## Background
A survey integrator needs a battery-powered tracked beach survey rover. It drives from dry sand through the surf and onto the seabed, where boats and vehicles cannot work. About 20 are needed a year. Each is fitted out for one customer's site, so instruments will be exchanged. The usual set is a forward camera and lamp, heading and depth sensors, an imaging sonar, a look-out camera and a radio link.

## Goals
- Carry a 113 kg payload, fixed by M6 screws on a 50 mm grid.
- Drive at 0.7 m/s or more, with 1.2 kW of drive power at 48 V.
- Climb a 1 in 3 sand slope and turn on the spot, both with full payload.
- Run 14 h unladen on firm wet sand, with lamp and sonar off.
- Work at 100 m depth (IP68), and keep radio contact in water up to 10 m deep.
- Hold the look-out camera at least 1.1 m above the ground.
- Supply instruments with 5 V at 0.5 A, 12 V at 3 A and 24 V at 3 A, over Ethernet or RS-485. A plug in the wrong socket must do no harm.
- An emergency stop halts both tracks but leaves the radio link alive.
- Batteries and electronics come out without removing the tracks.

## Constraints
- Working footprint: at most 1.4 m by 1.4 m.
- On its trailer: at most 2.0 m long and 0.8 m high.
- Mass: at most 126 kg with the survey set, without payload.
- Mean ground pressure on soft sand: at most 5 kPa with full payload.
- Ground clearance between the tracks: 200 mm.
- Recovery pull at the stern: 3.56 kN.
- Shocks of 3 g while driving over stones.
- Salt water, abrasive sand, sun, and storage outdoors.

---

## What the beach asks of it

I size for 257 kg: an estimated 144 kg of rover and 113 kg of payload, or 2,521 N.

- **Slope, 1 in 3:** 797 N, plus 478 N if running resistance, drag inside the tracks included, is 0.2 of the load. Total 1,275 N.
- **Turning on soft sand:** with side friction of 0.6, 0.6 × 2,521 × 0.895 / 4 = 338 N m. Over the 838 mm gauge that is 404 N a belt, or 656 N with running resistance.
- **Depth:** 100 m is 1 MPa on every dry case.

## Two pontoons and a bridge

| Choice | Options at the brief's limits | Taken |
|---|---|---|
| Belt width | 250 mm gives 5.6 kPa, too much. 508 mm beside the same 457 mm gap is 1,473 mm wide, too much. 381 mm gives 2,521 / (2 × 0.381 × 0.895) = 3.7 kPa | 381 mm |
| Belt support | Road wheels roll easily, but each adds bearings that run in sand. Slide rails have no moving parts, but drag | Rails |
| Battery place | Under the deck, a 143 mm deep case leaves 209 mm below it and no room for cables. Inside the belt loops it takes no clearance | In the loops |
| Radio | An antenna on the mast drowns at about 1.3 m. A float on a 13.5 m tether stays up | Float |

Each pontoon has its own battery, electronics and drive. Two 12 mm bridge plates and two stringers join them and carry the deck.

## Belts that slide on plastic

The belt is a bought snowmobile track of 42 pitches of 64 mm. Its steel clips slide on HDPE rails of UHMW grade, 24 mm wide. These may wear by 7 mm before the belt's inner lugs meet the rail's step.

At an assumed friction of 0.15, the unladen rails take 144 × 9.81 / 2 × 0.15 = 106 N a side, or 82 W at full speed. That is the price of having no road wheels.

The idler turns on acetal bushes round a fixed 20 mm axle. Two M8 jacks move it 54 mm aft to change the belt and 10 mm forward for wear.

## A drive inside its own sprockets

A 600 W motor gives 1.75 N m at 3,300 rpm. Through a 64:1 reducer at about 94 percent, that is 105 N m at 52 rpm. At the 142.6 mm pitch radius it gives 736 N a belt and 0.77 m/s. Both belts give 1,473 N against the slope's 1,275 N, and each gives 736 N against the turn's 656 N.

Peak torque is 270 N m, or 1.9 kN a belt. The reducer is rated at 150 N m and 300 N m peak. The 32 mm shaft end sees 16 × 270,000 / (π × 32³) = 42 MPa in torsion, before its key seats.

Motor and reducer lie in a sealed housing that passes through the sprockets. Two opposed taper roller bearings carry the belt pull, so the reducer sees torque only. With the pull shared by the inner plate and the outer bush, they take about 0.97 kN × 0.20 m = 194 N m, or 7.5 kN each over the 26 mm between their centres. Such bearings have a static rating near 50 kN.

A V-ring, then two 20 bar lip seals with grease between them, keep sand and water out. The seals run on a ceramic sleeve.

## Dry cases at 100 m

The electronics lid is the most heavily stressed wall: a flat 8 mm over a room 166 mm wide. It sees 0.41 × 1 × 166² / 8² = 177 MPa, against 276 MPa yield. The larger battery lid therefore has ribs. Lid cords of 3.53 mm are squeezed 22 percent.

## A mast that folds

Upright, the masthead lens is 1,301 mm above the ground. The mast's weight moment is about 40 N m when level. Phenolic pads at the pivot give about 30 N m of friction, so the unlocked mast holds to about 48 degrees and must then be let down by hand. Let go there, it falls: a larger pivot, with pads, cheeks and mast stop to match, must hold well over 40 N m, wet too. The pads' wet friction has to be found by trial before they can be sized. A star knob pins it upright or folded. With the mast upright, the lock takes 120 N m / 0.099 m = 1.2 kN at 3 g.

## Making twenty a year

| Pieces | Material | Process | What it asks of the shape |
|---|---|---|---|
| Side plates, bridges, deck, bulkheads, lamp arm | Aluminium 6061-T6 | Laser-cut, drilled, tapped | Flat pieces, joined by screws |
| Cases, lids, bridge and jack lugs, cheeks, hanger, float arm | Aluminium 6061-T6 | Milled | Open rooms, rounded corners |
| Drive housings, hubs, drums, lamp, camera | Aluminium 6061-T6 | Turned | Round forms, seats bored together |
| Stringers, mast tube, lamp post | Aluminium 6061-T6 | Sawn, drilled | Stock sections |
| Output shafts, idler axles, float keel | Stainless 316 | Turned | Plain diameters |
| Rails, sprockets, idler wheels | HDPE | Milled from sheet | Steel sleeves under the screws |
| Bushes, canister, float core | Acetal | Turned | Generous play |
| Nose, saddle, mast brackets | PA12 | Powder-printed | Free shapes, no tooling |
| Float hull | HDPE | Rotationally moulded | Even 3 mm wall, draft |

Belts, motors, reducers, bearings, seals, battery packs, instruments and wet-mate connectors are bought.

## Cables, supplies and the stop

Moulded cables join the cases. Each signal cable is tied to the side plate where it leaves its pontoon. In the instrument plugs each voltage has a pin of its own, so a plug in a socket of another voltage gets no supply.

The stop button opens both battery contactors and removes the servos' torque. Computers and radio are fed separately. The spring brakes hold 2 × 64 = 128 N m a side, against 57 N m on the slope. Zinc anodes protect plates, shafts and idler hubs.

## Assembly and service

1. Wire, close and vacuum-test drives, batteries and electronics on the bench.
2. Build each pontoon on its inner plate and close it with the outer one.
3. Draw the idler back, work the belt on from outside and tension it.
4. Join the pontoons, then fit deck, instruments, mast and float.

The battery comes out sideways between the belt runs, and the electronics case comes out between the pontoons. The screws that join sprockets to drive lie behind the outer plate, so taking a drive out needs belt and plate off.

## Check against the brief

| Target | Verdict |
|---|---|
| Payload 113 kg, M6 grid | Load met for a low, centred payload: at 3 g each stringer takes 3 × 1,109 / 2 × 0.626 / 4 = 260 N m, about 126 MPa at a clip thread, and the deck about 124 MPa, against 276 MPa yield. Grid missed: 27 threads, but no column at x ±75. Will the buyer take that, or must the cable holes move? |
| 0.7 m/s; 1.2 kW at 48 V | Met: 0.77 m/s; 2 × 600 W |
| Slope and turning | To be tested; torque suffices at the assumed friction |
| 14 h | Missed at full speed, else to be tested: 2 × 48.1 V × 40 Ah allows 137 W a side. The rails take 82 / (0.94 × 0.9) = 97 W with reducer and motor losses, and computer, brake and instruments about 35 W, which leaves 5 W for the sand. It needs a larger pack, less rail drag or a lower speed; which speed does the buyer want? I estimate 8 h on dry sand with everything on, and 5 h with full payload |
| 100 m | To be tested under pressure. The float stays at the surface, so deep runs go without it |
| Radio to 10 m | To be tested. A 3 N tow heels the float about 17 degrees, but at full speed 10 m of upright tether drags 0.5 × 1,025 × 0.77² × 1.2 × 0.007 × 10 = 26 N, about half of it on the float. A heavier keel, a lower towing point or a speed limit has to be worked out before release |
| Camera height 1.1 m | Met: 1.30 m |
| Supplies, safe plugs | Missed at 12 V and 24 V, else to be tested. Each pontoon makes all three supplies at these ratings, but its computer and servo take a share of the 12 V and 24 V, and the leads to one socket are laid out for 1.5 A; converters, port limits and leads must give instruments 3 A beyond that share. With 0.67 A for the computer, 0.6 A for servo and brake, and the 5 V, that is 133 W. At 90 percent it draws 3.8 A from a pack down to 39 V, whose auxiliary output gives 3 A. A new power board, its heat in the closed case, the pack's output and the cores from it have to be worked out. A plug of the right voltage but the wrong data still gets its supply. The charge connector has a 13 mm shell, which goes over no other socket: with the 15 mm shell of the signal plugs, the charger's two-pin plug would enter a link socket and put 54.6 V on its control lines. The model below has neither the larger supplies nor the larger mast pivot, and stays unreleased until both are put right, the float's tow is worked out and the buyer has answered on mass, clearance, grid and speed. The survey set fills every socket, so a new instrument replaces one |
| Emergency stop | To be tested |
| Batteries and electronics out, tracks on | Met: the battery's 222 mm flange passes the 272 mm between the belt's inner lugs, and the 204 mm wide electronics case leaves flat under the 237 mm high bridge arch |
| Footprint 1.4 m square | Met: 1,233 × 1,219 mm with the float stowed |
| Trailer 2.0 × 0.8 m | Met: 1.73 m long, about 0.68 m high |
| Mass 126 kg | Missed: estimated 144 kg. Will the buyer take that, or give up equipment and run time to save 18 kg? |
| Ground pressure 5 kPa | Met: 3.7 kPa once the belts sink 10 mm and bear over their full length |
| Clearance 200 mm | Missed beside the belts: it holds over the middle 268 mm, but the bridge feet come down to 99 mm and the drives' tail covers to 112 mm. Is that enough for the buyer? The full width needs a new bridge joint and shorter drives |
| Recovery 3.56 kN | To be tested. One bridge alone, as a free-ended beam, reaches 244 MPa at the stringer screws, against 276 MPa yield. The tow eye is an M16, whose usual lifting rating is about 6.9 kN; an M12's is only about 3.3 kN |
| 3 g shocks | To be tested; the mast tube sees about 75 MPa above its liner |
| Salt water, sand, sun, outdoor storage | To be tested |

design.py (build123d, millimetres) builds the pieces and their assembly, and ends with product, the parts list, where each made piece names the folder of its shop programs. Its other words: bodies: what moves as one, the first standing still; joins: how the copies of a body hold; joints: a tree, each at 0 in the pose drawn; after: joints that move first; holds_by: the pair that keeps a setting, or hand, or load; stops: copies that meet at the end of a range; couples: gears, screws, belts and cables; rolls: how it runs on the floor; cables: drawn only; order: each copy with the way it comes from, and how far; show: about six seconds of the product at work; comes_out: pulls right out; along: threaded on before the wire is fixed; carries: the load of its use; yearly: how many are made in a year; spec: the ratings, loads, sizes and flows of such a product; drives: what moves each axis; tools: tool points with their payload; harnesses: wires and cables with their ends, holds and runs, cut to length; tolerances: datums, sizes and fits that matter, by piece. Part 1 of 5:

FILE: design.py
"""Tracked beach survey rover: two self-contained track pontoons, a bridge with its deck, and a survey outfit."""

import math
from functools import cache

from build123d import *


# Vehicle. The nose points to -y; the left pontoon lies at +x.
GAUGE, AXLES, AXLE_Z = 838, 895, 174

# Threads: pitch, tap drill and clearance hole. Connector ports are 7/16-20 UNF and 5/8-18 UNF.
SIGNAL_PORT, POWER_PORT = 11.11, 15.88
PITCH = {3: 0.5, 4: 0.7, 5: 0.8, 6: 1, 8: 1.25, 10: 1.5, 12: 1.75, 16: 2, SIGNAL_PORT: 1.27, POWER_PORT: 1.411}
CORE = {3: 2.5, 4: 3.3, 5: 4.2, 6: 5, 8: 6.8, 10: 8.5, 12: 10.2, 16: 14, SIGNAL_PORT: 9.9, POWER_PORT: 14.5}
CLEAR = {3: 3.4, 4: 4.5, 5: 5.5, 6: 6.6, 8: 9, 10: 11}
HEAD = {3: 5.5, 4: 7, 5: 8.5, 6: 10, 8: 13, 10: 16}
SOCKET = {3: 2.5, 4: 3, 5: 4, 6: 5, 8: 6, 10: 8}
SINK = {6: 13.5, 8: 18}  # countersinks for ISO 10642
LIMITER_D, LIMITER_HOLE, WASHER_T = 8.2, 8.6, 1.6  # steel sleeves and washers take the preload of M6 screws off plastic pieces
WHEEL_SLEEVE, SERRATED_T = 10, 1  # knurled sleeves in the wheels; serrated washers bite through the anodising

# Belt. Heights count outward from its inner face.
BELT_W, BELT_T, PITCHES, TEETH, BELT_PHASE = 381, 6, 42, 14, 10
RIM_R, CORD = 140, 2.6  # wheel rims; the pitch line above them
CROWN, CROWN_Y, CROWN_R = 10, 250, 100  # the rails hold both runs this far outside the rims
ROW_X, WINDOW_W, GUIDE_X, GUIDE_H = 113, 28, 23.5, 14
ROD_W, ROD_T, ROD_Z, CLIP_T = 23.4, 8.8, 5.8, 1.3
LUG_H, FINE_RIBS = 18, 9
TREAD = [  # three rows that repeat; each lug is a wavy wall through posts (across, along)
    [[(-183, 0), (-165, 4), (-148, -3), (-135, 0), (-91, 0), (-74, -4)], [(-27, 3), (-9, -4), (9, -4), (27, 3)], [(74, -4), (91, 0), (135, 0), (148, -3), (165, 4), (183, 0)]],
    [[(-183, 2), (-165, -4), (-148, 3), (-135, 0), (-91, 0), (-74, 4), (-56, -3)], [(56, -3), (74, 4), (91, 0), (135, 0), (148, 3), (165, -4), (183, 2)]],
    [[(-183, -2), (-160, 4), (-138, -3)], [(-72, 3), (-48, -4), (-24, 3)], [(24, 3), (48, -4), (72, 3)], [(138, -3), (160, 4), (183, -2)]],
]

# Pontoon frame, from the middle of the belt loop: x outboard, y aft. It is alike above and below, so both sides share it.
FRAME_X, PLATE_T, PLATE_H = 134, 5, 258
PLATE_FRONT, PLATE_BAND, PLATE_TIP = -505, (-305, 285), 56
RAIL_L, RAIL_BLADE, RAIL_BACK, RAIL_STEP = 560, 24, 99.5, 129  # their backs are the runners of the battery case
RAIL_X = ROW_X - RAIL_BLADE / 2
RAIL_W = FRAME_X - RAIL_X
RAIL_SCREWS = [(y, 118) for y in (-240, -80, 80, 240)]
BULKHEAD_T, BULKHEAD_H, BULKHEAD_Y, BULKHEAD_SCREWS = 12, 196, (-250, 262), (-85, 0, 85)
ANODE_Y, ANODE_D, ANODE_T, IDLER_ANODE = (212, 295), 50, 10, 20  # on the inner and the outer plate
MOTOR_CLIP, CLINCH_HOLE, TIE_BAR, TIE_SLOT, CABLE_WINDOW = (212, 71), 8.7, (122, 140), 6, (-20, 184, 156)
BOND_Y, BOND_AT, BOND_RING = -345, (218, 185), 0.8
FENDER_Y, FENDER, FENDER_LUG, FENDER_SCREW = -274, (48, 204), (16, 20), (39, 93)

# Idler and its take-up
WHEEL_T, IDLER_WEB, WHEEL_PCD, WHEEL_SCREWS = 20, 7, 58, 6
WHEEL_X, IDLER_X = ROW_X - WHEEL_T / 2, 58  # sprockets run on the clips, idlers on the rubber inside the lugs
IDLER_HUB_L, IDLER_SPIGOT, IDLER_FLANGE, IDLER_FLANGE_T, IDLER_BUSH, IDLER_BUSH_L = 260, 40, 76, 12, 26, 30
AXLE_D, AXLE_L, AXLE_FLATS, AXLE_SHOULDER = 20, 320, 16, FRAME_X - 0.3
SLACKEN, STRETCH = 54, 10  # take-up: aft until the inner lugs pass over the wheels, forward as the belt wears
JACK_X, JACK_L, JACK_LUG_Y, JACK_LUG, JACK_LUG_SCREWS = 150, 110, -487, (22, 50, 16), 17

# Drive, along the axle from the inboard face of the inner side plate. Two opposed taper roller bearings make housing and shaft one beam,
# which lies on the inner plate by its flange and on the outer one by a bush. The sprockets hang on the shaft's flange, clear of the housing.
HOUSING_D, HOUSING_BORE, PILOT_D = 120, 112, 126
FLANGE_D, FLANGE_T, FLANGE_PCD = 158, 12, 144
COVER_ANGLES, MOUNT_ANGLES, MOTOR_ANGLES, DRIVE_CLOCK = range(45, 360, 60), range(15, 360, 60), range(45, 360, 90), 120
REDUCER_Z, REDUCER_D, REDUCER_L, REDUCER_PILOT, REDUCER_PCD, RATIO = 165, 110, 100, 68, 96, 64
MOTOR_D, MOTOR_L, MOTOR_PILOT, MOTOR_PCD, MOTOR_CORNERS, MOTOR_SHAFT = 80, 85, 70, 90, 104, 14  # 80 mm servo flange
BRAKE_D, BRAKE_L, ENCODER_D, ENCODER_L = 76, 32, 36, 12
END_WALL, SNOUT_D, SNOUT_END, V_RING = 12, 76, 247, (68, 80, 9)  # V-ring V-70A: seat, lip, fitted width
SHAFT_D, BEARING_D, BEARING_W, BEARING_Z = 35, 62, 18, (198, 206)  # bearing 32007 X; the backs of the two cups
CUP_W, RACEWAY, SHAFT_NUT, NUT_PITCH = 14, (50.5, 59), (52, 9), 1.5  # lock nut KMK 7
CIRCLIP_Z, CIRCLIP_T, CIRCLIP_GROOVE, CIRCLIP_PLAY = (BEARING_Z[0], 225.2), 2, 65, 0.1  # DIN 472 62 x 2
SEAL_Z, SEAL_W = (227.3, 238.3), 8
SEAL_SLEEVE, JOURNAL_SLEEVE, SLEEVE_BOND = (42, 48, 22), (30, 36, 26), 0.1  # ceramic: bore, outside, length
SHAFT_Z, SHAFT_L, SHAFT_END, KEY_Z = 124, 175, 32, 147
SHAFT_SEAT = SHAFT_D + 0.01  # the middle of 35 k6
SHAFT_FLANGE, SHAFT_PCD, SHAFT_SCREWS, SHAFT_PILOT, JOURNAL_Z = (81, 12), 64, 8, 38, 271.5
KEY_W, KEY_H, KEY_L, KEY_SEAT, KEY_WAY = 10, 8, 40, 5, 3.3  # DIN 6885
HUB_Z, HUB_PILOT, HUB_WEB = 260, 2, 8
HUB_BUSH, BUSH_FLANGE, BUSH_BOSS, BUSH_PCD, PLATE_TAIL = 50, (78, 8), 18, 64, 48
DRUM_D, DRUM_BORE, DRUM_FLANGE, DRUM_PCD, DRUM_SCREWS, DRUM_VENTS = 156, 150, 182, 168, 7, range(30, 360, 60)
SPROCKET_T, SPROCKET_PILOT, SPROCKET_BORE, TOOTH_ROOT = 40, 4, 136, 123  # side teeth drive the belt's inner lugs
COVER_D, COVER_WAIST, COVER_L, COVER_BORE, COVER_FLOOR, COVER_FLANGE = 124, 107, 78, 100, -71, 6
COVER_FLAT, COVER_PORT, COVER_SEAT, COVER_HEADS = 59.5, 56, 16, 11.5
NUT_Z, SHOULDER_Z, FLANGE_Z = BEARING_Z[0] - BEARING_W, BEARING_Z[1] + BEARING_W, HUB_Z - SHAFT_FLANGE[1]
SHAFT_THREAD, THREAD_RELIEF = (NUT_Z - 11, NUT_Z - 1.5), (32.7, 4)

# Pressure cases for 100 m: room inside (length, width, depth), walls, flange and lid
BATTERY_ROOM, CONTROL_ROOM = (360, 184, 80), (212, 166, 52)
CASE_WALL, CASE_CORNER, CASE_RIM, CASE_FLANGE = 7, 11, 19, 10
CONTROL_FLOOR, BATTERY_FLOOR, FLOOR_RIBS, FLOOR_RIB = 10, 7, (-85, 0, 85), (10, 24)
LID_T, LID_PLUG, LID_SCREW_LINE, LID_RIBS, LID_RIB = 6, 2, 13.5, (-115, 0, 115), (12, 26)
SEAL_CORD, GROOVE_LINE, GROOVE_W, GROOVE_DEPTH = 3.53, 5, 4.8, 2.75  # 22% squeeze
BATTERY_Y, BATTERY_EAR, BATTERY_MOUNTS = 35, (430, 150), (414, 120)
BAY_L, BAY_STEP, PACK, PAD_T = 64, 6, (295, 183, 74), 6
BAY_X = (BAY_L - BATTERY_ROOM[0]) / 2
CONTACTOR, FUSE = (30, 42), (36, 26)  # length, height
BAY_PORT, CONTACTOR_Y, FUSE_Y, BAY_SCREWS = -66, -8, 48, 18
CHARGE_PORT, BATTERY_VENT = (-160, 68), (BAY_X, -60)  # in the lid
HANDLE, HANDLE_Z = (25, 2), 19
HANDLE_X = LID_RIBS[-1] + LID_RIB[0] / 2
CONTROL_Y, CONTROL_EAR, CONTROL_MOUNTS, CONTROL_VENT = -100, 278, (264, 184), (80, -56)
SIGNAL_PORTS, SIGNAL_PORT_Z, POWER_PORTS = (-62, -34, -6, 22, 50), 36, [(-70, 66), (-36, 62)]
BOARD, BOARD_CORNER, BOARD_AT, BOARD_HOLES, STANDOFF_H = (100, 116, 1.6), 3, (-26, -18), (90, 106), 8
RAIL_PINS = {"+5V": 2, "+12V": 3, "+24V": 4}
PORT_RAILS = {"J5": "+12V", "J6": "+12V", "J7": "+24V", "J8": "+5V"}
BOARD_PLUGS = {  # JST XH, but J1 is a VH: use, middle x and y, whether the row runs along y, nets
    "J1": ("battery", 4, 51, False, ["VBAT", "GND", "STOP", "COIL"]),
    "J2": ("servo", 26, 51, False, ["+24V", "GND", "CANH", "CANL", "STO", "PRECHARGE"]),
    "J3": ("computer", 42, -10, True, ["+12V", "GND", "CANH", "CANL", "RUN", "STOP_SENSE", "SAFE_SENSE"]),
    "J4": ("link", -38, -39, True, ["STOP", "GND", "CANH", "CANL", "MAIN", "SAFE"]),
    **{ref: (f"port {k}", -38, 19 * k - 38, True, ["GND", *[f"PORT{k}" if pin == rail else None for pin in RAIL_PINS]]) for k, (ref, rail) in enumerate(PORT_RAILS.items(), 1)},
    "J9": ("stop", -27, 51, False, ["FEED", "GND", "MAIN", "STOP", "SAFE"]),
}
CONTACTS = {"Power": (2, 4), "Motor": (3, 8), "Charge": (0, 2), "Switch": (0, 5), "Link": (0, 6), "Signal": (0, 8)}
SERVO, SERVO_AT, COMPUTER, COMPUTER_AT = (72, 50, 20), (62, 51), (72, 84, 20), (64, -28)
SOCKET_THREAD, SIGNAL_SOCKET, POWER_SOCKET, MOTOR_SOCKET = 16, (15, 20), (20, 26), (22, 26)  # wet-mate bulkheads: thread length; body across, high
CHARGE_SOCKET = (13, 20)  # the narrowest, so that the charger's plug goes over no other socket
SIGNAL_PLUG_L, POWER_PLUG_L, ELBOW_H, ELBOW_L, SIGNAL_CABLE, POWER_CABLE = 55, 70, 27, 20, 6.5, 10

# Bridge, deck and nose
DECK_Z, DECK_T, DECK_W, DECK_REAR, DECK_SHOULDER = 358, 6, 304, 332, -350
DECK_UNDER = DECK_Z - DECK_T
BRIDGE_Y, BRIDGE_T, BRIDGE_X, BRIDGE_ARCH = 313, 12, 238, 237
BRIDGE_FOOT, BRIDGE_HIP, BRIDGE_BOLTS, BRIDGE_DOWEL = 99, 270, [(222, 117), (222, 254)], (218, 220)
LUG_T, LUG_REACH, LUG_SCREWS = 20, 74, (-55, 0, 55)
TOW_Z, LINK_CLIP_Z = 290, 250
LIFT_AT, LIFT_D = (176, 304), 14  # four holes for shackles, round the centre of mass and above it
STRINGER_X, STRINGER, STRINGER_SCREWS = 65, (12, 40), (326, 343)
DECK_SCREWS_Y, DECK_SCREWS_X = (-250, -120, 110, 230), 115
RISERS, UNDER_CLIPS, CLIP_REACH = (-60, -20, 70, 150, 190), (160, 60, 262, -10), 14  # cable ways along the stringers
DECK_GRID = [(x, y) for x in (-125, -25, 25, 125) for y in range(-100, 201, 50) if (x, y) != (125, 200)]  # M6 payload holes, none where the mast's heel swings
NOSE_Y, NOSE_W, NOSE_Z, NOSE_BROW = -581, 141, (235, 276), -405
NOSE_SCREWS = [(-130, 334), (130, 334), (-100, 249), (100, 249)]
BOSS_Y, BOSS_D, BOSS_Z = -412, 120, 362
GAUGE_AT, GAUGE_BOX, GAUGE_SCREWS = (-16, -388), (22, 36, 27), (26, 44)
CLAMP_AT, CLAMP_BOX, CLAMP_SCREWS = (46, -330), (30, 40, 12), 9

LAMP_AT, LAMP_D, LAMP_L, LAMP_BEZEL, LAMP_APERTURE = (-113, -360, 412), 96, 46, (100, 8), 58
LED_SEAT, LED_SCREWS, LAMP_FLOOR, LAMP_MOUNTS = 20, 25, 10, 34
ARM_T, ARM_SCREWS, POST, POST_SCREWS = 6, [(61, 16), (61, -13)], (18, 30, 77), 8
CAMERA_AT, CAMERA_D, CAMERA_L, CAMERA_BEZEL, CAMERA_APERTURE = (110, -365, 423), 100, 190, (107, 9), 63
CAMERA_BORE, CAMERA_ROOM, CAMERA_CAP, CAMERA_PCD, CAMERA_FEET = 80, 172, (6, 10), 90, [(-30, -14), (30, -14)]
PORT_D, PORT_T, BEZEL_PCD, SMALL_CORD, SMALL_GROOVE = 68, 10, 83, 2.62, (2.05, 3.6)
SADDLE_Y, SADDLE, SADDLE_FOOT, SADDLE_SCREWS, SADDLE_TIES = -285, (80, 100), 4, (48, 116), 39
GYRO_AT, GYRO_D, GYRO_H, GYRO_BASE, GYRO_FLANGE, GYRO_PCD = (-40, -200), 112, 84, (134, 9), 5, 123
GYRO_ROOM, GYRO_PORT, GYRO_FEET = 75, 33, [(-33, -8), (33, -8)]
STOP_AT, STOP_BUTTON, MAIN_SWITCH, STATION_H = (0, 270), (0, 30), (-54, 30), 14  # the switch station at the stern

MAST_AT, MAST_D, MAST_WALL, MAST_Z = (120, 290), 32, 2, (372, 1268)
PIVOT_Z, LOCK_Z, FOLDED_LOCK = 498, 399, 45
FRICTION_PAD, PIVOT_SPRING = (26, 32, 3), (8.4, 18, 2, 2.4)
HEEL_L, HEEL_BORE, HEEL_HOLE = 200, 16, 8.5
CHEEK_T, CHEEK_H, CHEEK_TOE, CHEEK_SCREWS, STOP_T, STOP_SCREWS = 10, 156, -55, (-40, 8), 12, (20, 60)
SOLE, SOLE_SCREWS_X, SOLE_SCREWS_Y = (79, 84, 16), (85, 128), (240, 283)  # under the deck, in the corner of stringer and bridge
KNOB_STUD, KNOB_TIP = 35, 6.5
BRACKET_Z, BRACKET_H, BRACKET_BLOCK, RING_D, RING_H, TAB_H, TAB_T = (622, 775), 34, 42, 104, 26, 18, 4
BAND_W, BAND_T = 12, 0.7
TIE_BRIDGE = 8  # holds the tether off the canister
CANISTER_X, CANISTER_D, CANISTER_BORE, CANISTER_Z = 88, 80, 68, (602, 808)
CAP_D, CAP_H = 86, 28
CAP_FLOOR, CAP_SPIGOT, CAP_PORTS, CAP_GRUB, CARD, CARD_FEET, HUB_CARD = -16, 20, 15, 6, (30, 12), 20, 185
CAP_MOUTH = (70, 10)  # the O-ring passes the set screws' holes unsqueezed in this wider mouth
GUARD_D, GUARD_BORE, GUARD_PCD, GUARD_RODS, GUARD_ROD = 80, 54, 67, (60, 180, 300), (6, 70)
SHELF_Z, SHELF_T, SONAR_AT, SONAR, SONAR_SCREWS = BRACKET_Z[0] + BRACKET_H, 12, (-102, 10), (122, 125, 62), 35
FLOAT_D, FLOAT_H, FLOAT_LEDGE, FLOAT_REACH, FLOAT_TURN = 340, 319, -67, 170, 122
FLOAT_WALL, FLOAT_WAIST, FLOAT_DRAFT = 3, 77, 1.5
CORE_D, CORE_L, CORE_BORE, CORE_SEAT, CORE_PCD, CORE_SCREWS = 76, 320, 58, 60, 68, range(45, 360, 90)
FLOAT_CAP, FLOAT_SPIGOT, FLOAT_STUD, FLOAT_PORT, FLOAT_EYE, RADIO_L = (110, 12), 20, 20, -15, -42, 276
COLLAR_T, COLLAR_BORE, SLIT, PINCH_X = 12, MAST_D + 0.2, 3.2, 30
ARM_Z, HANGER_Z, HANGER_W, HOOK_T, HOOK_SCREWS = 1146, 1231, 48, 6, (-42, -28)
STRAP_AT, STRAP_W = (43, 263, 1149), 40
TETHER_D, BEAD = 7, (41, 58)
TETHER_PLUG = [(-56, 262, 1129), (0, 262, 1207)]
# The stowed tether passes the strap eleven times: its seats there, and its way up to, between and after them
STRAP_SEATS = [(12, 5), (9, -13), (-12, 5), (-15, -5), (0, 5), (0, 14), (-9, -13), (-5, -4), (0, -16), (15, -5), (5, -4)]
COIL = [
    [(266, 300, 895), (232, 271, 1064), (150, 252, 1165)],
    [(-56, 270, 1130), (-133, 258, 1044), (-183, 247, 942), (-188, 246, 854), (-160, 247, 803), (-90, 246, 772), (-2, 239, 788), (85, 236, 846), (139, 237, 942), (149, 246, 1046), (112, 260, 1111)],
    [(-35, 232, 1097), (-68, 202, 1069), (-92, 166, 995), (-91, 147, 905), (-66, 143, 846), (-28, 147, 818), (33, 159, 817), (109, 177, 874), (160, 184, 962), (178, 190, 1053), (139, 215, 1133)],
    [(-50, 262, 1097), (-72, 215, 1011), (-76, 188, 944), (-77, 167, 856), (-46, 164, 793), (15, 170, 775), (100, 185, 821), (162, 191, 896), (193, 187, 977), (196, 195, 1062), (151, 220, 1128)],
    [(-48, 234, 1089), (-51, 209, 921), (-87, 175, 808), (-66, 142, 743), (10, 120, 734), (101, 120, 790), (201, 132, 873), (266, 143, 957), (278, 155, 1073), (225, 181, 1150), (149, 217, 1172)],
    [(-72, 272, 1050), (-102, 254, 973), (-117, 223, 893), (-122, 200, 764), (-82, 190, 645), (9, 192, 578), (122, 197, 571), (217, 198, 626), (276, 194, 738), (273, 192, 911), (251, 204, 1021), (198, 218, 1131), (127, 239, 1171)],
    [(-76, 242, 1060), (-74, 224, 847), (-70, 202, 704), (-8, 166, 614), (63, 145, 644), (102, 154, 734), (120, 167, 804), (141, 172, 898), (160, 182, 1008), (146, 211, 1094)],
    [(-25, 253, 1122), (-61, 262, 960), (-67, 246, 833), (-55, 225, 741), (-6, 204, 705), (85, 181, 746), (145, 177, 790), (190, 174, 829), (227, 170, 874), (252, 171, 954), (231, 190, 1049), (165, 226, 1120)],
    [(-36, 284, 1086), (-39, 275, 950), (-23, 260, 886), (24, 241, 845), (131, 221, 858), (191, 223, 916), (212, 227, 1000), (190, 237, 1079), (131, 250, 1122)],
    [(-39, 216, 1080), (7, 203, 957), (12, 212, 868), (-20, 209, 776), (5, 193, 701), (78, 194, 718), (122, 225, 828), (147, 233, 932), (159, 235, 1034), (128, 253, 1109)],
    [(-45, 289, 1092), (-105, 282, 979), (-124, 251, 837), (-104, 219, 704), (-15, 204, 644), (90, 204, 655), (187, 211, 758), (251, 222, 924), (265, 224, 1052), (219, 227, 1145), (147, 242, 1170)],
    [(-58, 296, 1088), (-66, 288, 923), (-143, 293, 903), (-151, 293, 1008)],
]
BEADS = [(1, 4), (2, 1), (2, 5), (3, 2), (3, 8), (4, 3), (4, 8), (5, 2), (5, 9), (6, 6), (7, 1), (7, 8), (8, 3), (8, 7)]  # turn, point
TETHER_RISES = (-1, -2, 8)

UP, DOWN = (Align.CENTER, Align.CENTER, Align.MIN), (Align.CENTER, Align.CENTER, Align.MAX)
X, Y, Z = Vector(1, 0, 0), Vector(0, 1, 0), Vector(0, 0, 1)


# ---------------------------------------------------------------- features that many pieces share


def circle_of(pcd, angles, z=0):
    """Points on a pitch circle: at the given angles, or so many evenly spaced."""
    angles = [360 * k / angles for k in range(angles)] if isinstance(angles, int) else angles
    return [(pcd / 2 * math.cos(math.radians(a)), pcd / 2 * math.sin(math.radians(a)), z) for a in angles]


def corners_of(size, z=0, at=(0, 0)):
    return [(at[0] + i * size[0] / 2, at[1] + j * size[1] / 2, z) for i in (-1, 1) for j in (-1, 1)]


def facing(points, out):
    return [Location(Plane(origin=p, z_dir=out)) for p in points]


def holes(points, out, d, depth):
    """Holes, or threads right through, from a face that looks along out."""
    with Locations(*facing(points, out)):
        Cylinder(d / 2, depth, align=DOWN, mode=Mode.SUBTRACT)


def blind_threads(points, out, d, depth):
    """The tap drill goes two pitches past the thread and ends in its point."""
    holes(points, out, d, depth)
    drilled = depth + 2 * PITCH[d]
    with Locations(*facing(points, out)), Locations((0, 0, -drilled)):
        Cylinder(CORE[d] / 2, drilled, align=UP, mode=Mode.SUBTRACT)
        Cone(0, CORE[d] / 2, 0.3 * CORE[d], align=DOWN, mode=Mode.SUBTRACT)


def countersinks(points, depth, d=6):
    holes(points, Z, CLEAR[d], depth)
    with Locations(*points):
        Cone(CLEAR[d] / 2, SINK[d] / 2, (SINK[d] - CLEAR[d]) / 2, align=DOWN, mode=Mode.SUBTRACT)


def half_section(*corners):
    """The half section of a turned piece: (diameter, z) or (diameter, z, chamfer) for each corner."""
    spots, outline = [Vector(c[0] / 2, c[1]) for c in corners], []
    for k, corner in enumerate(corners):
        near = (spots[k - 1], spots[(k + 1) % len(spots)])
        outline += [spots[k] + (p - spots[k]).normalized() * corner[2] for p in near] if len(corner) > 2 else [spots[k]]
    with BuildSketch(Plane.XZ) as section:
        Polygon(*outline, align=None)
    return section.sketch


def rounded_outline(*corners):
    """A flat outline, anticlockwise: (x, y) or (x, y, radius) for each corner."""
    with BuildSketch() as outline:
        Polygon(*[c[:2] for c in corners], align=None)
        for corner in corners:
            if len(corner) > 2:
                fillet(outline.vertices().sort_by_distance((*corner[:2], 0))[0], corner[2])
    return outline.sketch


def tangent_point(point, centre, radius, hand):
    """Where a line from the point touches the circle: anticlockwise of the point for hand 1, clockwise for -1."""
    dx, dy = point[0] - centre[0], point[1] - centre[1]
    angle = math.atan2(dy, dx) + hand * math.acos(radius / math.hypot(dx, dy))
    return centre[0] + radius * math.cos(angle), centre[1] + radius * math.sin(angle)


def pear(big, small, apart):
    """The outline round a circle at the origin and a smaller one further along +x."""
    lean = math.acos((big - small) / apart)
    c, s = math.cos(lean), math.sin(lean)
    with BuildSketch() as outline:
        with BuildLine():
            back = ThreePointArc((big * c, big * s), (-big, 0), (big * c, -big * s))
            tip = ThreePointArc((apart + small * c, -small * s), (apart + small, 0), (apart + small * c, small * s))
            Line(back @ 1, tip @ 0)
            Line(tip @ 1, back @ 0)
        make_face()
    return outline.sketch


# ---------------------------------------------------------------- belt

RAMP_RUN, RAMP_RISE = AXLES / 2 - CROWN_Y, RIM_R + CROWN - CROWN_R
RAMP = math.atan2(RAMP_RISE, RAMP_RUN) - math.asin((RIM_R - CROWN_R) / math.hypot(RAMP_RUN, RAMP_RISE))


def belt_station(pitches):
    """The plane on the belt's inner face so many pitches along it: x across the belt, z outward."""
    slope = math.sqrt(RAMP_RUN**2 + RAMP_RISE**2 - (RIM_R - CROWN_R) ** 2)
    quarter = [((RIM_R + CORD) * (math.pi / 2 - RAMP), RIM_R + CORD), (slope, 0), ((CROWN_R + CORD) * RAMP, CROWN_R + CORD), (CROWN_Y, 0)]
    legs = (quarter + quarter[::-1]) * 2
    left = (pitches + BELT_PHASE * TEETH / 360) % PITCHES / PITCHES * sum(length for length, _ in legs)
    point, out = -Y * (AXLES / 2 + RIM_R + CORD), -Y
    for length, radius in legs:
        step = min(left, length)
        if radius:
            turned = out.rotate(Axis.X, -math.degrees(step / radius))
            point, out = point + (turned - out) * radius, turned
        else:
            point += out.cross(X) * step
        left -= step
    return Plane(point - out * CORD, x_dir=X, z_dir=out)


def tread_row(lugs):
    """One cross rod in its rubber, with tread lugs outside and four drive lugs inside."""
    root, top = BELT_T + 1, BELT_T + LUG_H
    with BuildPart() as row:
        with BuildSketch(Plane.YZ), Locations((0, ROD_Z)):
            RectangleRounded(ROD_W, ROD_T, 3)
        extrude(amount=BELT_W / 2 - 0.5, both=True)
        for posts in lugs:
            for height, half in ((root, 4.5), (top - 2, 2)):
                with BuildSketch(Plane.XY.offset(height)):
                    Polygon(*[(x, y - half) for x, y in posts], *[(x, y + half) for x, y in posts[::-1]], align=None)
            loft(ruled=True)
            with Locations(*[(x, y, root) for x, y in posts]):
                Cone(6.8, 3.6, top - root, align=UP)
        for x in (-ROW_X - GUIDE_X, -ROW_X + GUIDE_X, ROW_X - GUIDE_X, ROW_X + GUIDE_X):
            for height, size in ((BELT_T / 2, (20, 22)), (-GUIDE_H, (13, 9))):
                with BuildSketch(Plane.XY.offset(height)), Locations((x, 0)):
                    Rectangle(*size)
            loft(ruled=True)
    return row.part


@cache
def make_belt():
    rows = [tread_row(lugs) for lugs in TREAD]
    ribs = [belt_station(k + 0.2 + 0.3 * i / FINE_RIBS).from_local_coords((0, 0, BELT_T - 0.4 + 0.8 * (i % 2))) for k in range(PITCHES) for i in range(2 * FINE_RIBS + 1)]
    lean = Vector(-math.sin(RAMP), math.cos(RAMP))
    edge = BELT_W / 2 - ROW_X - WINDOW_W / 2
    with BuildPart() as belt:
        with BuildSketch(mode=Mode.PRIVATE) as loop:
            Polygon(*[(p.Y, p.Z) for p in ribs[::-1]], align=None)
            with BuildLine():
                wrap = RadiusArc((-AXLES / 2 - RIM_R, 0), Vector(-AXLES / 2, 0) + lean * RIM_R, RIM_R)
                crown = RadiusArc(Vector(-CROWN_Y, RAMP_RISE) + lean * CROWN_R, (-CROWN_Y, RIM_R + CROWN), CROWN_R)
                Line(wrap @ 1, crown @ 0)
                Line(crown @ 1, (0, RIM_R + CROWN))
                mirror(about=Plane.YZ)
                mirror(about=Plane.XZ)
            make_face(mode=Mode.SUBTRACT)
        for x, width in ((-BELT_W / 2, edge), (WINDOW_W / 2 - ROW_X, 2 * ROW_X - WINDOW_W), (BELT_W / 2 - edge, edge)):  # three bands, with the windows between
            extrude(Plane.YZ.offset(x) * loop.sketch, width, dir=X)
        add([belt_station(k) * rows[k % len(rows)] for k in range(PITCHES)])
    return belt.part


@cache
def make_belt_clip():
    with BuildPart() as clip:
        with BuildSketch(Plane.YZ), Locations((0, ROD_Z)):
            RectangleRounded(ROD_W + 2 * CLIP_T, ROD_T + 2 * CLIP_T, 3 + CLIP_T)
            RectangleRounded(ROD_W, ROD_T, 3, mode=Mode.SUBTRACT)
            Rectangle(10, ROD_T, align=(Align.CENTER, Align.MIN), mode=Mode.SUBTRACT)  # the tread lug passes between its ears
        extrude(amount=WINDOW_W / 2 - 1, both=True)
    return clip.part


# ---------------------------------------------------------------- pontoon frame


def side_plate(tail_r):
    """What both side plates share. x runs aft, y up, z outboard."""
    front, rear = PLATE_BAND
    upper = [tangent_point((rear, PLATE_H / 2), (AXLES / 2, 0), tail_r, -1), (rear, PLATE_H / 2, 40), (front, PLATE_H / 2, 40), (PLATE_FRONT, PLATE_TIP / 2, 8)]
    with BuildPart() as plate:
        with BuildSketch():
            add(rounded_outline(*upper, *[(c[0], -c[1], *c[2:]) for c in upper[::-1]]))
            with Locations((AXLES / 2, 0)):
                Circle(tail_r)
            with Locations((-AXLES / 2 + (SLACKEN - STRETCH) / 2, 0)):
                RectangleRounded(SLACKEN + STRETCH + AXLE_D, AXLE_FLATS + 0.3, 3.5, mode=Mode.SUBTRACT)  # take-up slot
        extrude(amount=PLATE_T)
        screws = [(y, side * z) for y, z in RAIL_SCREWS for side in (1, -1)] + [(y, z) for y in BULKHEAD_Y for z in BULKHEAD_SCREWS]
        screws += [(JACK_LUG_Y, side * JACK_LUG_SCREWS) for side in (1, -1)]
        holes([(*p, 0) for p in screws], -Z, CLEAR[6], PLATE_T)
    return plate.part


INNER_NUTS = corners_of(CONTROL_MOUNTS, at=(CONTROL_Y, 0)) + [(AXLES / 2 + x, y, 0) for x, y, _ in circle_of(FLANGE_PCD, [DRIVE_CLOCK + a for a in MOUNT_ANGLES])]


@cache
def make_inner_side_plate():
    """The electronics case and the drive are screwed on from between the pontoons, and come out that way."""
    with BuildPart() as plate:
        add(side_plate(FLANGE_D / 2 + 7))
        with BuildSketch():
            with Locations((CONTROL_Y, 0)):
                add(case_outline(CONTROL_ROOM, CASE_WALL + 0.5))
            for front, rear in ((CABLE_WINDOW[0], TIE_BAR[0]), (TIE_BAR[1], CABLE_WINDOW[1])):  # for a hand at the plugs, and for the cables, which are tied to the bar between
                with Locations(((front + rear) / 2, 0)):
                    RectangleRounded(rear - front, CABLE_WINDOW[2], 10)
            with Locations(*[(sum(TIE_BAR) / 2, z + side * 7) for z in SIGNAL_PORTS for side in (1, -1)]):
                RectangleRounded(TIE_SLOT, TIE_SLOT, 1.5)
        extrude(amount=PLATE_T, mode=Mode.SUBTRACT)
        holes([(AXLES / 2, 0, 0)], -Z, PILOT_D + 0.3, PLATE_T)
        holes(INNER_NUTS, -Z, CLINCH_HOLE, PLATE_T)
        holes([(end * (BRIDGE_Y - LUG_T / 2), z, 0) for end in (-1, 1) for z in LUG_SCREWS], -Z, CLEAR[8], PLATE_T)
        holes([(ANODE_Y[0], 0, 0), (BOND_Y, 0, 0), (*MOTOR_CLIP, 0), (MOTOR_CLIP[0], -MOTOR_CLIP[1], 0)], -Z, 5, PLATE_T)
    return plate.part


@cache
def make_outer_side_plate():
    with BuildPart() as plate:
        add(side_plate(PLATE_TAIL))
        with BuildSketch(), Locations((BATTERY_Y, 0)):
            add(case_outline(BATTERY_ROOM, CASE_WALL + 0.5))
        extrude(amount=PLATE_T, mode=Mode.SUBTRACT)
        with Locations((AXLES / 2, 0)):
            holes([(0, 0, 0)], -Z, HUB_BUSH, PLATE_T)
            holes(circle_of(BUSH_PCD, 4), -Z, 5, PLATE_T)
        holes(corners_of(BATTERY_MOUNTS, at=(BATTERY_Y, 0)), -Z, CLINCH_HOLE, PLATE_T)
        holes([(ANODE_Y[1], 0, 0)], -Z, 5, PLATE_T)
        holes([(FENDER_Y + FENDER_LUG[0] / 2, side * FENDER_SCREW[1], 0) for side in (1, -1)], -Z, CLEAR[6], PLATE_T)
    return plate.part


@cache
def make_bulkhead():
    with BuildPart() as bulkhead:
        with BuildSketch():
            RectangleRounded(2 * FRAME_X, BULKHEAD_H, 3)
            RectangleRounded(2 * FRAME_X - 40, BULKHEAD_H - 36, 20, mode=Mode.SUBTRACT)
        extrude(amount=BULKHEAD_T)
        for side in (1, -1):
            blind_threads([(side * FRAME_X, y, BULKHEAD_T / 2) for y in BULKHEAD_SCREWS], X * side, 6, 13)
    return bulkhead.part


@cache
def make_fender():
    """Keeps stones off the battery's lid. x runs outboard from the side plate, y up."""
    reach, height = FENDER
    with BuildPart() as fender:
        extrude(rounded_outline((0, -height / 2), (reach, -height / 2, 8), (reach, height / 2, 8), (0, height / 2)), PLATE_T)
        holes([(FENDER_SCREW[0], side * FENDER_SCREW[1], 0) for side in (1, -1)], -Z, CLEAR[6], PLATE_T)
    return fender.part


@cache
def make_fender_lug():
    thick, height = FENDER_LUG
    with BuildPart() as lug:
        Box(thick, height, FENDER[0], align=UP)
        blind_threads([(0, 0, 0)], -Z, 6, 13)
        holes([(thick / 2, 0, FENDER_SCREW[0])], X, 6, thick)
    return lug.part


@cache
def make_slide_rail():
    """Bolted through steel sleeves; the blade may wear by 7 mm before the drive lugs meet the step."""
    face, end = RIM_R + CROWN, RAIL_L / 2
    half = [(RAIL_SCREWS[-1][0] + 14, RAIL_BACK, 3), (end, RAIL_STEP - 6, 3), (end, face - 9, 4), (CROWN_Y - 5, face, 60)]
    with BuildPart() as rail:
        extrude(rounded_outline(*half, *[(-x, y, r) for x, y, r in half[::-1]]), RAIL_W)
        with Locations((0, RAIL_STEP, RAIL_BLADE)):
            Box(RAIL_L, face, RAIL_W, align=(Align.CENTER, Align.MIN, Align.MIN), mode=Mode.SUBTRACT)  # way for the outer drive lugs
        with BuildSketch(), Locations(*[((a[0] + b[0]) / 2, RAIL_BACK) for a, b in zip(RAIL_SCREWS, RAIL_SCREWS[1:])]):
            RectangleRounded(132, 42, 18)
        extrude(amount=RAIL_W, mode=Mode.SUBTRACT)
        holes([(*p, 0) for p in RAIL_SCREWS], -Z, LIMITER_HOLE, RAIL_W)
    return rail.part


@cache
def make_bridge_lug():
    """x runs from the side plate toward the vehicle's middle, y up from the axles."""
    plate = GAUGE / 2 - FRAME_X - PLATE_T
    low, high = BRIDGE_FOOT - AXLE_Z, BRIDGE_HIP - AXLE_Z
    with BuildPart() as lug:
        with BuildSketch():
            add(rounded_outline((0, low), (LUG_REACH, low, 8), (LUG_REACH, low + 36, 8), (32, low + 46, 12), (32, high - 76, 12), (LUG_REACH, high - 66, 8), (LUG_REACH, high, 8), (0, high)))
        extrude(amount=LUG_T / 2, both=True)
        holes([(plate - x, z - AXLE_Z, LUG_T / 2) for x, z in BRIDGE_BOLTS], Z, 10, LUG_T)
        holes([(plate - BRIDGE_DOWEL[0], BRIDGE_DOWEL[1] - AXLE_Z, LUG_T / 2)], Z, 8, LUG_T)
        blind_threads([(0, y, 0) for y in LUG_SCREWS], -X, 8, 17)
    return lug.part


# ---------------------------------------------------------------- idler


@cache
def make_idler_wheel():
    with BuildPart() as wheel:
        Cylinder(RIM_R, WHEEL_T, align=UP)
        chamfer(wheel.edges().filter_by(GeomType.CIRCLE), 1.5)
        with BuildSketch(Plane.XY.offset(IDLER_WEB)):
            Circle(RIM_R - 16)
            Circle(IDLER_FLANGE / 2 + 6, mode=Mode.SUBTRACT)
        extrude(amount=WHEEL_T, mode=Mode.SUBTRACT)
        holes([(0, 0, 0)], -Z, IDLER_SPIGOT, WHEEL_T)
        holes(circle_of(WHEEL_PCD, WHEEL_SCREWS), -Z, WHEEL_SLEEVE, WHEEL_T)
    return wheel.part


@cache
def make_idler_hub():
    end, spigot, flange = IDLER_HUB_L / 2, IDLER_SPIGOT - 0.2, IDLER_FLANGE_T
    half = [(32, IDLER_X - flange), (IDLER_FLANGE, IDLER_X - flange), (IDLER_FLANGE, IDLER_X, 0.5), (spigot, IDLER_X), (spigot, IDLER_X + WHEEL_T + 1, 1), (35, IDLER_X + WHEEL_T + 1), (35, end, 0.5),
            (IDLER_BUSH, end, 0.5), (IDLER_BUSH, end - IDLER_BUSH_L - 1), (22, end - IDLER_BUSH_L - 1)]
    with BuildPart() as hub:
        revolve(half_section(*half, *[(c[0], -c[1], *c[2:]) for c in half[::-1]]), Axis.Z)
        for side in (1, -1):
            holes(circle_of(WHEEL_PCD, WHEEL_SCREWS, side * IDLER_X), Z * side, 6, flange)
            holes(circle_of(WHEEL_PCD, [180 / WHEEL_SCREWS], side * IDLER_X), Z * side, 5 if side < 0 else CLEAR[8], flange)  # the anode's thread, and the way for its key
    return hub.part


@cache
def make_idler_bush():
    """Its bore closes by 0.1 as it is pressed in; its collar is shut in between hub and side plate."""
    bore, seat, collar = AXLE_D + 0.35, IDLER_BUSH + 0.1, FRAME_X - IDLER_HUB_L / 2 - 0.5
    with BuildPart() as bush:
        revolve(half_section((bore, -collar), (34, -collar), (34, 0), (seat, 0), (seat, IDLER_BUSH_L, 0.8), (bore, IDLER_BUSH_L, 0.5)), Axis.Z)
    return bush.part


@cache
def make_idler_axle():
    with BuildPart() as axle:
        revolve(half_section((0, -AXLE_L / 2), (AXLE_D, -AXLE_L / 2, 1), (AXLE_D, AXLE_L / 2, 1), (0, AXLE_L / 2)), Axis.Z)
        with Locations(*[(0, side * (AXLE_FLATS + AXLE_D) / 2, end * (AXLE_SHOULDER + AXLE_D)) for side in (1, -1) for end in (1, -1)]):
            Box(AXLE_D, AXLE_D, 2 * AXLE_D, mode=Mode.SUBTRACT)  # flats that ride in the take-up slots
        holes([(AXLE_D / 2, 0, end * JACK_X) for end in (1, -1)], X, 8, AXLE_D)
    return axle.part


@cache
def make_jack_lug():
    reach, height, thick = JACK_LUG
    with BuildPart() as lug:
        extrude(rounded_outline((0, -height / 2), (reach, -height / 2, 5), (reach, height / 2, 5), (0, height / 2)), thick / 2, both=True)
        holes([(JACK_X - FRAME_X - PLATE_T, 0, thick / 2)], Z, 8.5, thick)
        blind_threads([(0, side * JACK_LUG_SCREWS, 0) for side in (1, -1)], -X, 6, 13)
    return lug.part


# ---------------------------------------------------------------- drive


@cache
def make_drive_housing():
    """The reducer lies in heat-transfer paste in the close part of the bore, and leads the motor's heat into the wall."""
    shoulder, recess, close, v_seat = REDUCER_Z + END_WALL, REDUCER_Z + 4, REDUCER_D + 0.3, FLANGE_Z - V_RING[2]
    outside = [(FLANGE_D, -FLANGE_T, 0.5), (FLANGE_D, 0, 0.5), (PILOT_D, 0), (PILOT_D, PLATE_T, 0.5), (HOUSING_D, PLATE_T),
               (HOUSING_D, shoulder, 2), (SNOUT_D, shoulder), (SNOUT_D, v_seat, 0.5), (V_RING[0], v_seat), (V_RING[0], SNOUT_END, 0.7)]
    grooves = [corner for z in CIRCLIP_Z[::-1] for low, high in [(z - CIRCLIP_PLAY, z + CIRCLIP_T + CIRCLIP_PLAY)]
               for corner in ((BEARING_D, high), (CIRCLIP_GROOVE, high), (CIRCLIP_GROOVE, low), (BEARING_D, low))]
    inside = [(BEARING_D, SNOUT_END, 0.7), *grooves, (BEARING_D, recess, 0.7), (REDUCER_PILOT + 0.1, recess), (REDUCER_PILOT + 0.1, REDUCER_Z, 0.5),
              (close, REDUCER_Z), (close, REDUCER_Z - REDUCER_L), (HOUSING_BORE, REDUCER_Z - REDUCER_L - 3), (HOUSING_BORE, -FLANGE_T, 1.5)]
    with BuildPart() as housing:
        revolve(half_section(*outside, *inside), Axis.Z)
        holes(circle_of(FLANGE_PCD, COVER_ANGLES), Z, 6, FLANGE_T)
        holes(circle_of(FLANGE_PCD, MOUNT_ANGLES), Z, CLEAR[6], FLANGE_T)
        holes(circle_of(REDUCER_PCD, 4, shoulder), Z, 8.5, END_WALL)
    return housing.part


@cache
def make_tail_cover():
    spigot, root, waist = HOUSING_BORE - 0.1, HOUSING_BORE - 2 * GROOVE_DEPTH, COVER_SEAT - COVER_PORT
    with BuildPart() as cover:
        revolve(half_section((0, -COVER_L), (COVER_D, -COVER_L, 2), (COVER_D, waist), (COVER_WAIST, waist), (COVER_WAIST, -COVER_FLANGE), (FLANGE_D, -COVER_FLANGE, 0.5), (FLANGE_D, 0, 0.5), (spigot, 0), (spigot, 4),
                             (root, 4), (root, 4 + GROOVE_W), (spigot, 4 + GROOVE_W), (spigot, FLANGE_T, 1), (COVER_BORE, FLANGE_T, 1), (COVER_BORE, COVER_FLOOR), (0, COVER_FLOOR)), Axis.Z)
        with Locations((COVER_FLAT, 0, -COVER_L)):
            Box(10, 50, COVER_L + waist, align=(Align.MIN, Align.CENTER, Align.MIN), mode=Mode.SUBTRACT)  # seat of the connector
        holes([(COVER_FLAT, 0, -COVER_PORT)], X, POWER_PORT, 12)
        holes([(0, 0, -COVER_L)], -Z, SIGNAL_PORT, COVER_L + COVER_FLOOR)  # vacuum test port
        holes(circle_of(FLANGE_PCD, COVER_ANGLES), Z, CLEAR[6], COVER_FLANGE)
        holes(circle_of(FLANGE_PCD, MOUNT_ANGLES), Z, COVER_HEADS, COVER_FLANGE)  # heads of the drive's screws
    return cover.part


@cache
def make_output_shaft():
    """In one piece with the flange that carries the hub. Its seals and its bush run on bonded ceramic sleeves, which no bearing passes."""
    end, land, journal, pilot = SHAFT_END - 0.02, SEAL_SLEEVE[0] - SLEEVE_BOND, JOURNAL_SLEEVE[0] - SLEEVE_BOND, SHAFT_PILOT - 0.05
    (start, run_out), (root, relief), tip = SHAFT_THREAD, THREAD_RELIEF, SHAFT_Z + SHAFT_L
    corners = [(0, SHAFT_Z), (end, SHAFT_Z, 1), (end, start), (SHAFT_D, start, 1), (SHAFT_D, run_out), (root, run_out), (root, run_out + relief), (SHAFT_SEAT, run_out + relief), (SHAFT_SEAT, SHOULDER_Z),
               (land, SHOULDER_Z, 0.3), (land, FLANGE_Z), (SHAFT_FLANGE[0], FLANGE_Z, 0.3), (SHAFT_FLANGE[0], HUB_Z, 0.5), (pilot, HUB_Z), (pilot, JOURNAL_Z, 0.7), (journal, JOURNAL_Z), (journal, tip, 1), (0, tip)]
    with BuildPart() as shaft:
        revolve(half_section(*[(c[0], c[1] - SHAFT_Z, *c[2:]) for c in corners]), Axis.Z)
        for side in (1, -1):
            with BuildSketch(Plane.YZ.offset(side * (SHAFT_END / 2 - KEY_SEAT))), Locations((0, KEY_Z - SHAFT_Z)):
                SlotOverall(KEY_L, KEY_W, rotation=90)
            extrude(amount=side * KEY_H, mode=Mode.SUBTRACT)
        holes(circle_of(SHAFT_PCD, SHAFT_SCREWS, HUB_Z - SHAFT_Z), Z, 8, SHAFT_FLANGE[1])
        blind_threads([(0, 0, SHAFT_L)], Z, 5, 9)
    return shaft.part


@cache
def make_shaft_sleeve(bore, outside, length):
    with BuildPart() as sleeve:
        revolve(half_section((bore, 0, 0.5), (outside, 0, 1), (outside, length, 1), (bore, length, 0.5)), Axis.Z)
    return sleeve.part


@cache
def make_bearing_cup():
    """Its back lies at z = 0."""
    with BuildPart() as cup:
        revolve(half_section((RACEWAY[0], 0), (BEARING_D, 0, 1), (BEARING_D, CUP_W), (RACEWAY[1], CUP_W)), Axis.Z)
    return cup.part


@cache
def make_bearing_cone():
    small, large = (d - 0.08 for d in RACEWAY)
    with BuildPart() as cone:
        revolve(half_section((SHAFT_D, 0, 0.5), (small, 0, 0.5), (large, CUP_W), (48, CUP_W + 2), (48, BEARING_W), (SHAFT_D, BEARING_W, 1)), Axis.Z)
    return cone.part


@cache
def make_shaft_nut():
    d, width = SHAFT_NUT
    with BuildPart() as nut:
        revolve(half_section((SHAFT_D, 0), (d, 0, 2), (d, width, 0.5), (SHAFT_D, width)), Axis.Z)
        with PolarLocations(d / 2, 4):
            Box(4, 5, width, align=UP, mode=Mode.SUBTRACT)
    return nut.part


@cache
def make_v_ring():
    """Sits on the snout and wipes the shaft's flange, so that sand stays out of the grease before the seals."""
    seat, lip, width = V_RING
    with BuildPart() as ring:
        revolve(half_section((seat, 0), (lip, 0), (lip, 4.5), (seat + 4, 5.2), (lip, width - 0.8), (lip - 0.6, width), (lip - 2, width), (seat, 6)), Axis.Z)
    return ring.part


@cache
def make_bearing_spacer():
    """Stands between the cups, beside the circlip that locates them."""
    width = BEARING_Z[1] - BEARING_Z[0] - CIRCLIP_T
    with BuildPart() as spacer:
        revolve(half_section((55, 0), (BEARING_D - 0.2, 0), (BEARING_D - 0.2, width, 0.5), (55, width)), Axis.Z)
    return spacer.part


@cache
def make_seal_spacer():
    """Keeps the grease chamber open between the two lip seals."""
    width = SEAL_Z[1] - SEAL_Z[0] - SEAL_W
    with BuildPart() as spacer:
        revolve(half_section((54, 0), (BEARING_D - 0.3, 0), (BEARING_D - 0.3, width, 0.4), (54, width)), Axis.Z)
    return spacer.part


@cache
def make_drive_hub():
    top, pilot = HUB_PILOT + HUB_WEB, SPROCKET_BORE - 0.4
    with BuildPart() as hub:
        revolve(half_section((SHAFT_PILOT, 0, 0.7), (pilot, 0, 0.5), (pilot, HUB_PILOT), (DRUM_FLANGE + 4, HUB_PILOT, 0.5), (DRUM_FLANGE + 4, top, 0.5), (SHAFT_PILOT, top)), Axis.Z)
        countersinks(circle_of(SHAFT_PCD, SHAFT_SCREWS, top), top, 8)
        countersinks(circle_of(DRUM_PCD, DRUM_SCREWS, top), HUB_WEB)
    return hub.part


@cache
def make_hub_bush():
    """The wearing part of the outer support, changed from outside. As it wears, the whole drive tilts on its side plate, and the bearings feel nothing of it."""
    (d, thick), spigot, bore = BUSH_FLANGE, HUB_BUSH - 0.3, JOURNAL_SLEEVE[1] + 0.3
    with BuildPart() as bush:
        revolve(half_section((bore, -BUSH_BOSS), (spigot, -BUSH_BOSS, 1), (spigot, -thick), (d, -thick), (d, 0, 0.5), (spigot, 0), (spigot, PLATE_T + 1, 0.8), (bore, PLATE_T + 1, 0.5)), Axis.Z)
        holes(circle_of(BUSH_PCD, 4), Z, CLEAR[5], thick)
    return bush.part


@cache
def make_drum():
    """Ties the two sprockets in phase round the drive housing."""
    flange = 12
    half = [(DRUM_D, WHEEL_X - flange), (DRUM_FLANGE, WHEEL_X - flange), (DRUM_FLANGE, WHEEL_X, 0.5), (DRUM_BORE, WHEEL_X, 0.5)]
    with BuildPart() as drum:
        revolve(half_section(*half, *[(c[0], -c[1], *c[2:]) for c in half[::-1]]), Axis.Z)
        for side in (1, -1):
            holes(circle_of(DRUM_PCD, DRUM_SCREWS, side * WHEEL_X), Z * side, 6, flange)
        for x, y, _ in circle_of(DRUM_D, DRUM_VENTS):  # air and water reach the housing, and sand falls out
            holes([(x, y, z) for z in (-60, 0, 60)], (x, y, 0), 25, 6)
    return drum.part


@cache
def make_sprocket():
    with BuildPart() as sprocket:
        Cylinder(RIM_R, WHEEL_T, align=UP)
        with BuildSketch(Plane.XY.offset(WHEEL_T)):
            Circle(RIM_R)
            Circle(TOOTH_ROOT - 13, mode=Mode.SUBTRACT)
            gap = rounded_outline((TOOTH_ROOT, -5, 5), (RIM_R + 4, -13), (RIM_R + 4, 13), (TOOTH_ROOT, 5, 5))
            with PolarLocations(0, TEETH):
                add(gap, mode=Mode.SUBTRACT)
        extrude(amount=SPROCKET_T - WHEEL_T)
        Cylinder(DRUM_BORE / 2 - 0.3, WHEEL_T + SPROCKET_PILOT, align=UP)  # pilot in the drum
        holes([(0, 0, 0)], -Z, SPROCKET_BORE, SPROCKET_T)  # sand and water pass between it and the housing
        holes(circle_of(DRUM_PCD, DRUM_SCREWS), -Z, WHEEL_SLEEVE, WHEEL_T)
    return sprocket.part


@cache
def make_reducer_case():
    with BuildPart() as case:
        revolve(half_section((50.2, 3.5), (REDUCER_PILOT, 3.5, 0.5), (REDUCER_PILOT, 0), (REDUCER_D, 0, 1), (REDUCER_D, -REDUCER_L, 1), (MOTOR_PILOT, -REDUCER_L), (MOTOR_PILOT, -76), (84, -76), (84, -24), (50.2, -24)), Axis.Z)
        holes(circle_of(REDUCER_PCD, 4), Z, 8, 16)
        holes(circle_of(MOTOR_PCD, MOTOR_ANGLES, -REDUCER_L), -Z, 5, 12)
    return case.part


@cache
def make_reducer_output():
    """Planet carriers, with the hollow keyed output."""
    with BuildPart() as output:
        revolve(half_section((SHAFT_END, 3, 0.5), (50, 3), (50, -24.1), (82, -24.1), (82, -66), (0, -66), (0, -43), (SHAFT_END, -43)), Axis.Z)
        with Locations((0, 0, -43)):
            Box(SHAFT_END + 2 * KEY_WAY, KEY_W, 46, align=UP, mode=Mode.SUBTRACT)
    return output.part

@cache
def make_reducer_input():
    """Sun shaft, with its keyed hub for the motor's shaft."""
    with BuildPart() as sun:
        revolve(half_section((0, -66.1), (20, -66.1), (20, -78), (34, -78), (34, -95), (MOTOR_SHAFT, -95, 0.5), (MOTOR_SHAFT, -70), (0, -70)), Axis.Z)
        with Locations((0, 0, -95)):
            Box(MOTOR_SHAFT / 2 + 2.3, 5, 25, align=(Align.MIN, Align.CENTER, Align.MIN), mode=Mode.SUBTRACT)
    return sun.part


@cache
def make_motor_stator():
    with BuildPart() as stator:
        with BuildSketch():
            Rectangle(MOTOR_D, MOTOR_D)
            Circle(MOTOR_CORNERS / 2, mode=Mode.INTERSECT)
        extrude(amount=-8)
        Cylinder(MOTOR_D / 2 - 0.5, MOTOR_L, align=DOWN)
        Cylinder(MOTOR_PILOT / 2, 2, align=UP)
        with Locations((-MOTOR_D / 2 - 2, 0, -MOTOR_L)):
            Box(12, 18, 20, align=UP)  # lead outlet
        holes([(0, 0, 2)], Z, MOTOR_SHAFT + 0.1, MOTOR_L + 2)
        holes([(0, 0, -12)], Z, 53, MOTOR_L - 24)
        holes(circle_of(MOTOR_PCD, MOTOR_ANGLES), Z, CLEAR[5], 8)
    return stator.part


@cache
def make_motor_rotor():
    tail = -MOTOR_L - BRAKE_L - 6
    with BuildPart() as rotor:
        revolve(half_section((0, 30), (MOTOR_SHAFT, 30, 0.5), (MOTOR_SHAFT, -12.1), (52, -12.1), (52, 12.1 - MOTOR_L), (MOTOR_SHAFT, 12.1 - MOTOR_L), (MOTOR_SHAFT, 1 - MOTOR_L), (10, 1 - MOTOR_L), (10, tail), (0, tail)), Axis.Z)
        with BuildSketch(Plane.YZ), Locations((0, 17)):
            SlotOverall(22, 5, rotation=90)  # key 5 x 5
        extrude(amount=MOTOR_SHAFT / 2 + 2)
    return rotor.part


@cache
def make_motor_brake():
    with BuildPart() as brake:
        revolve(half_section((10.4, 0), (BRAKE_D, 0), (BRAKE_D, -5), (62, -5), (62, -10), (BRAKE_D, -10), (BRAKE_D, -BRAKE_L, 1.5), (10.4, -BRAKE_L)), Axis.Z)
    return brake.part


@cache
def make_motor_encoder():
    with BuildPart() as encoder:
        revolve(half_section((10.4, 0), (ENCODER_D, 0), (ENCODER_D, -ENCODER_L, 1), (0, -ENCODER_L), (0, -7), (10.4, -7)), Axis.Z)
    return encoder.part


@cache
def make_ring(bore, outside, width):
    """Washers, sleeves, bonded seals and anodes."""
    with BuildPart() as ring:
        revolve(half_section((bore, 0), (outside, 0), (outside, width), (bore, width)), Axis.Z)
    return ring.part


@cache
def make_circlip():
    with BuildPart() as circlip:
        with BuildSketch():
            Circle(CIRCLIP_GROOVE / 2)
            with Locations((0, -1)):
                Circle(CIRCLIP_GROOVE / 2 - 4.5, mode=Mode.SUBTRACT)
            Rectangle(8, CIRCLIP_GROOVE, align=(Align.CENTER, Align.MAX), mode=Mode.SUBTRACT)
        extrude(amount=CIRCLIP_T)
    return circlip.part


@cache
def make_shaft_seal():
    """The sprung lip faces the sea, at +z."""
    d = SEAL_SLEEVE[1]
    with BuildPart() as seal:
        revolve(half_section((d + 2, 0), (BEARING_D, 0, 0.7), (BEARING_D, SEAL_W, 0.4), (BEARING_D - 5, SEAL_W), (BEARING_D - 5, 2), (d + 5, 2), (d + 5, 6.5), (d + 3, 6.5), (d, 5), (d + 2, 2)), Axis.Z)
    return seal.part


@cache
def make_key():
    with BuildPart() as key:
        with BuildSketch():
            SlotOverall(KEY_L, KEY_W)
        extrude(amount=KEY_H)
    return key.part
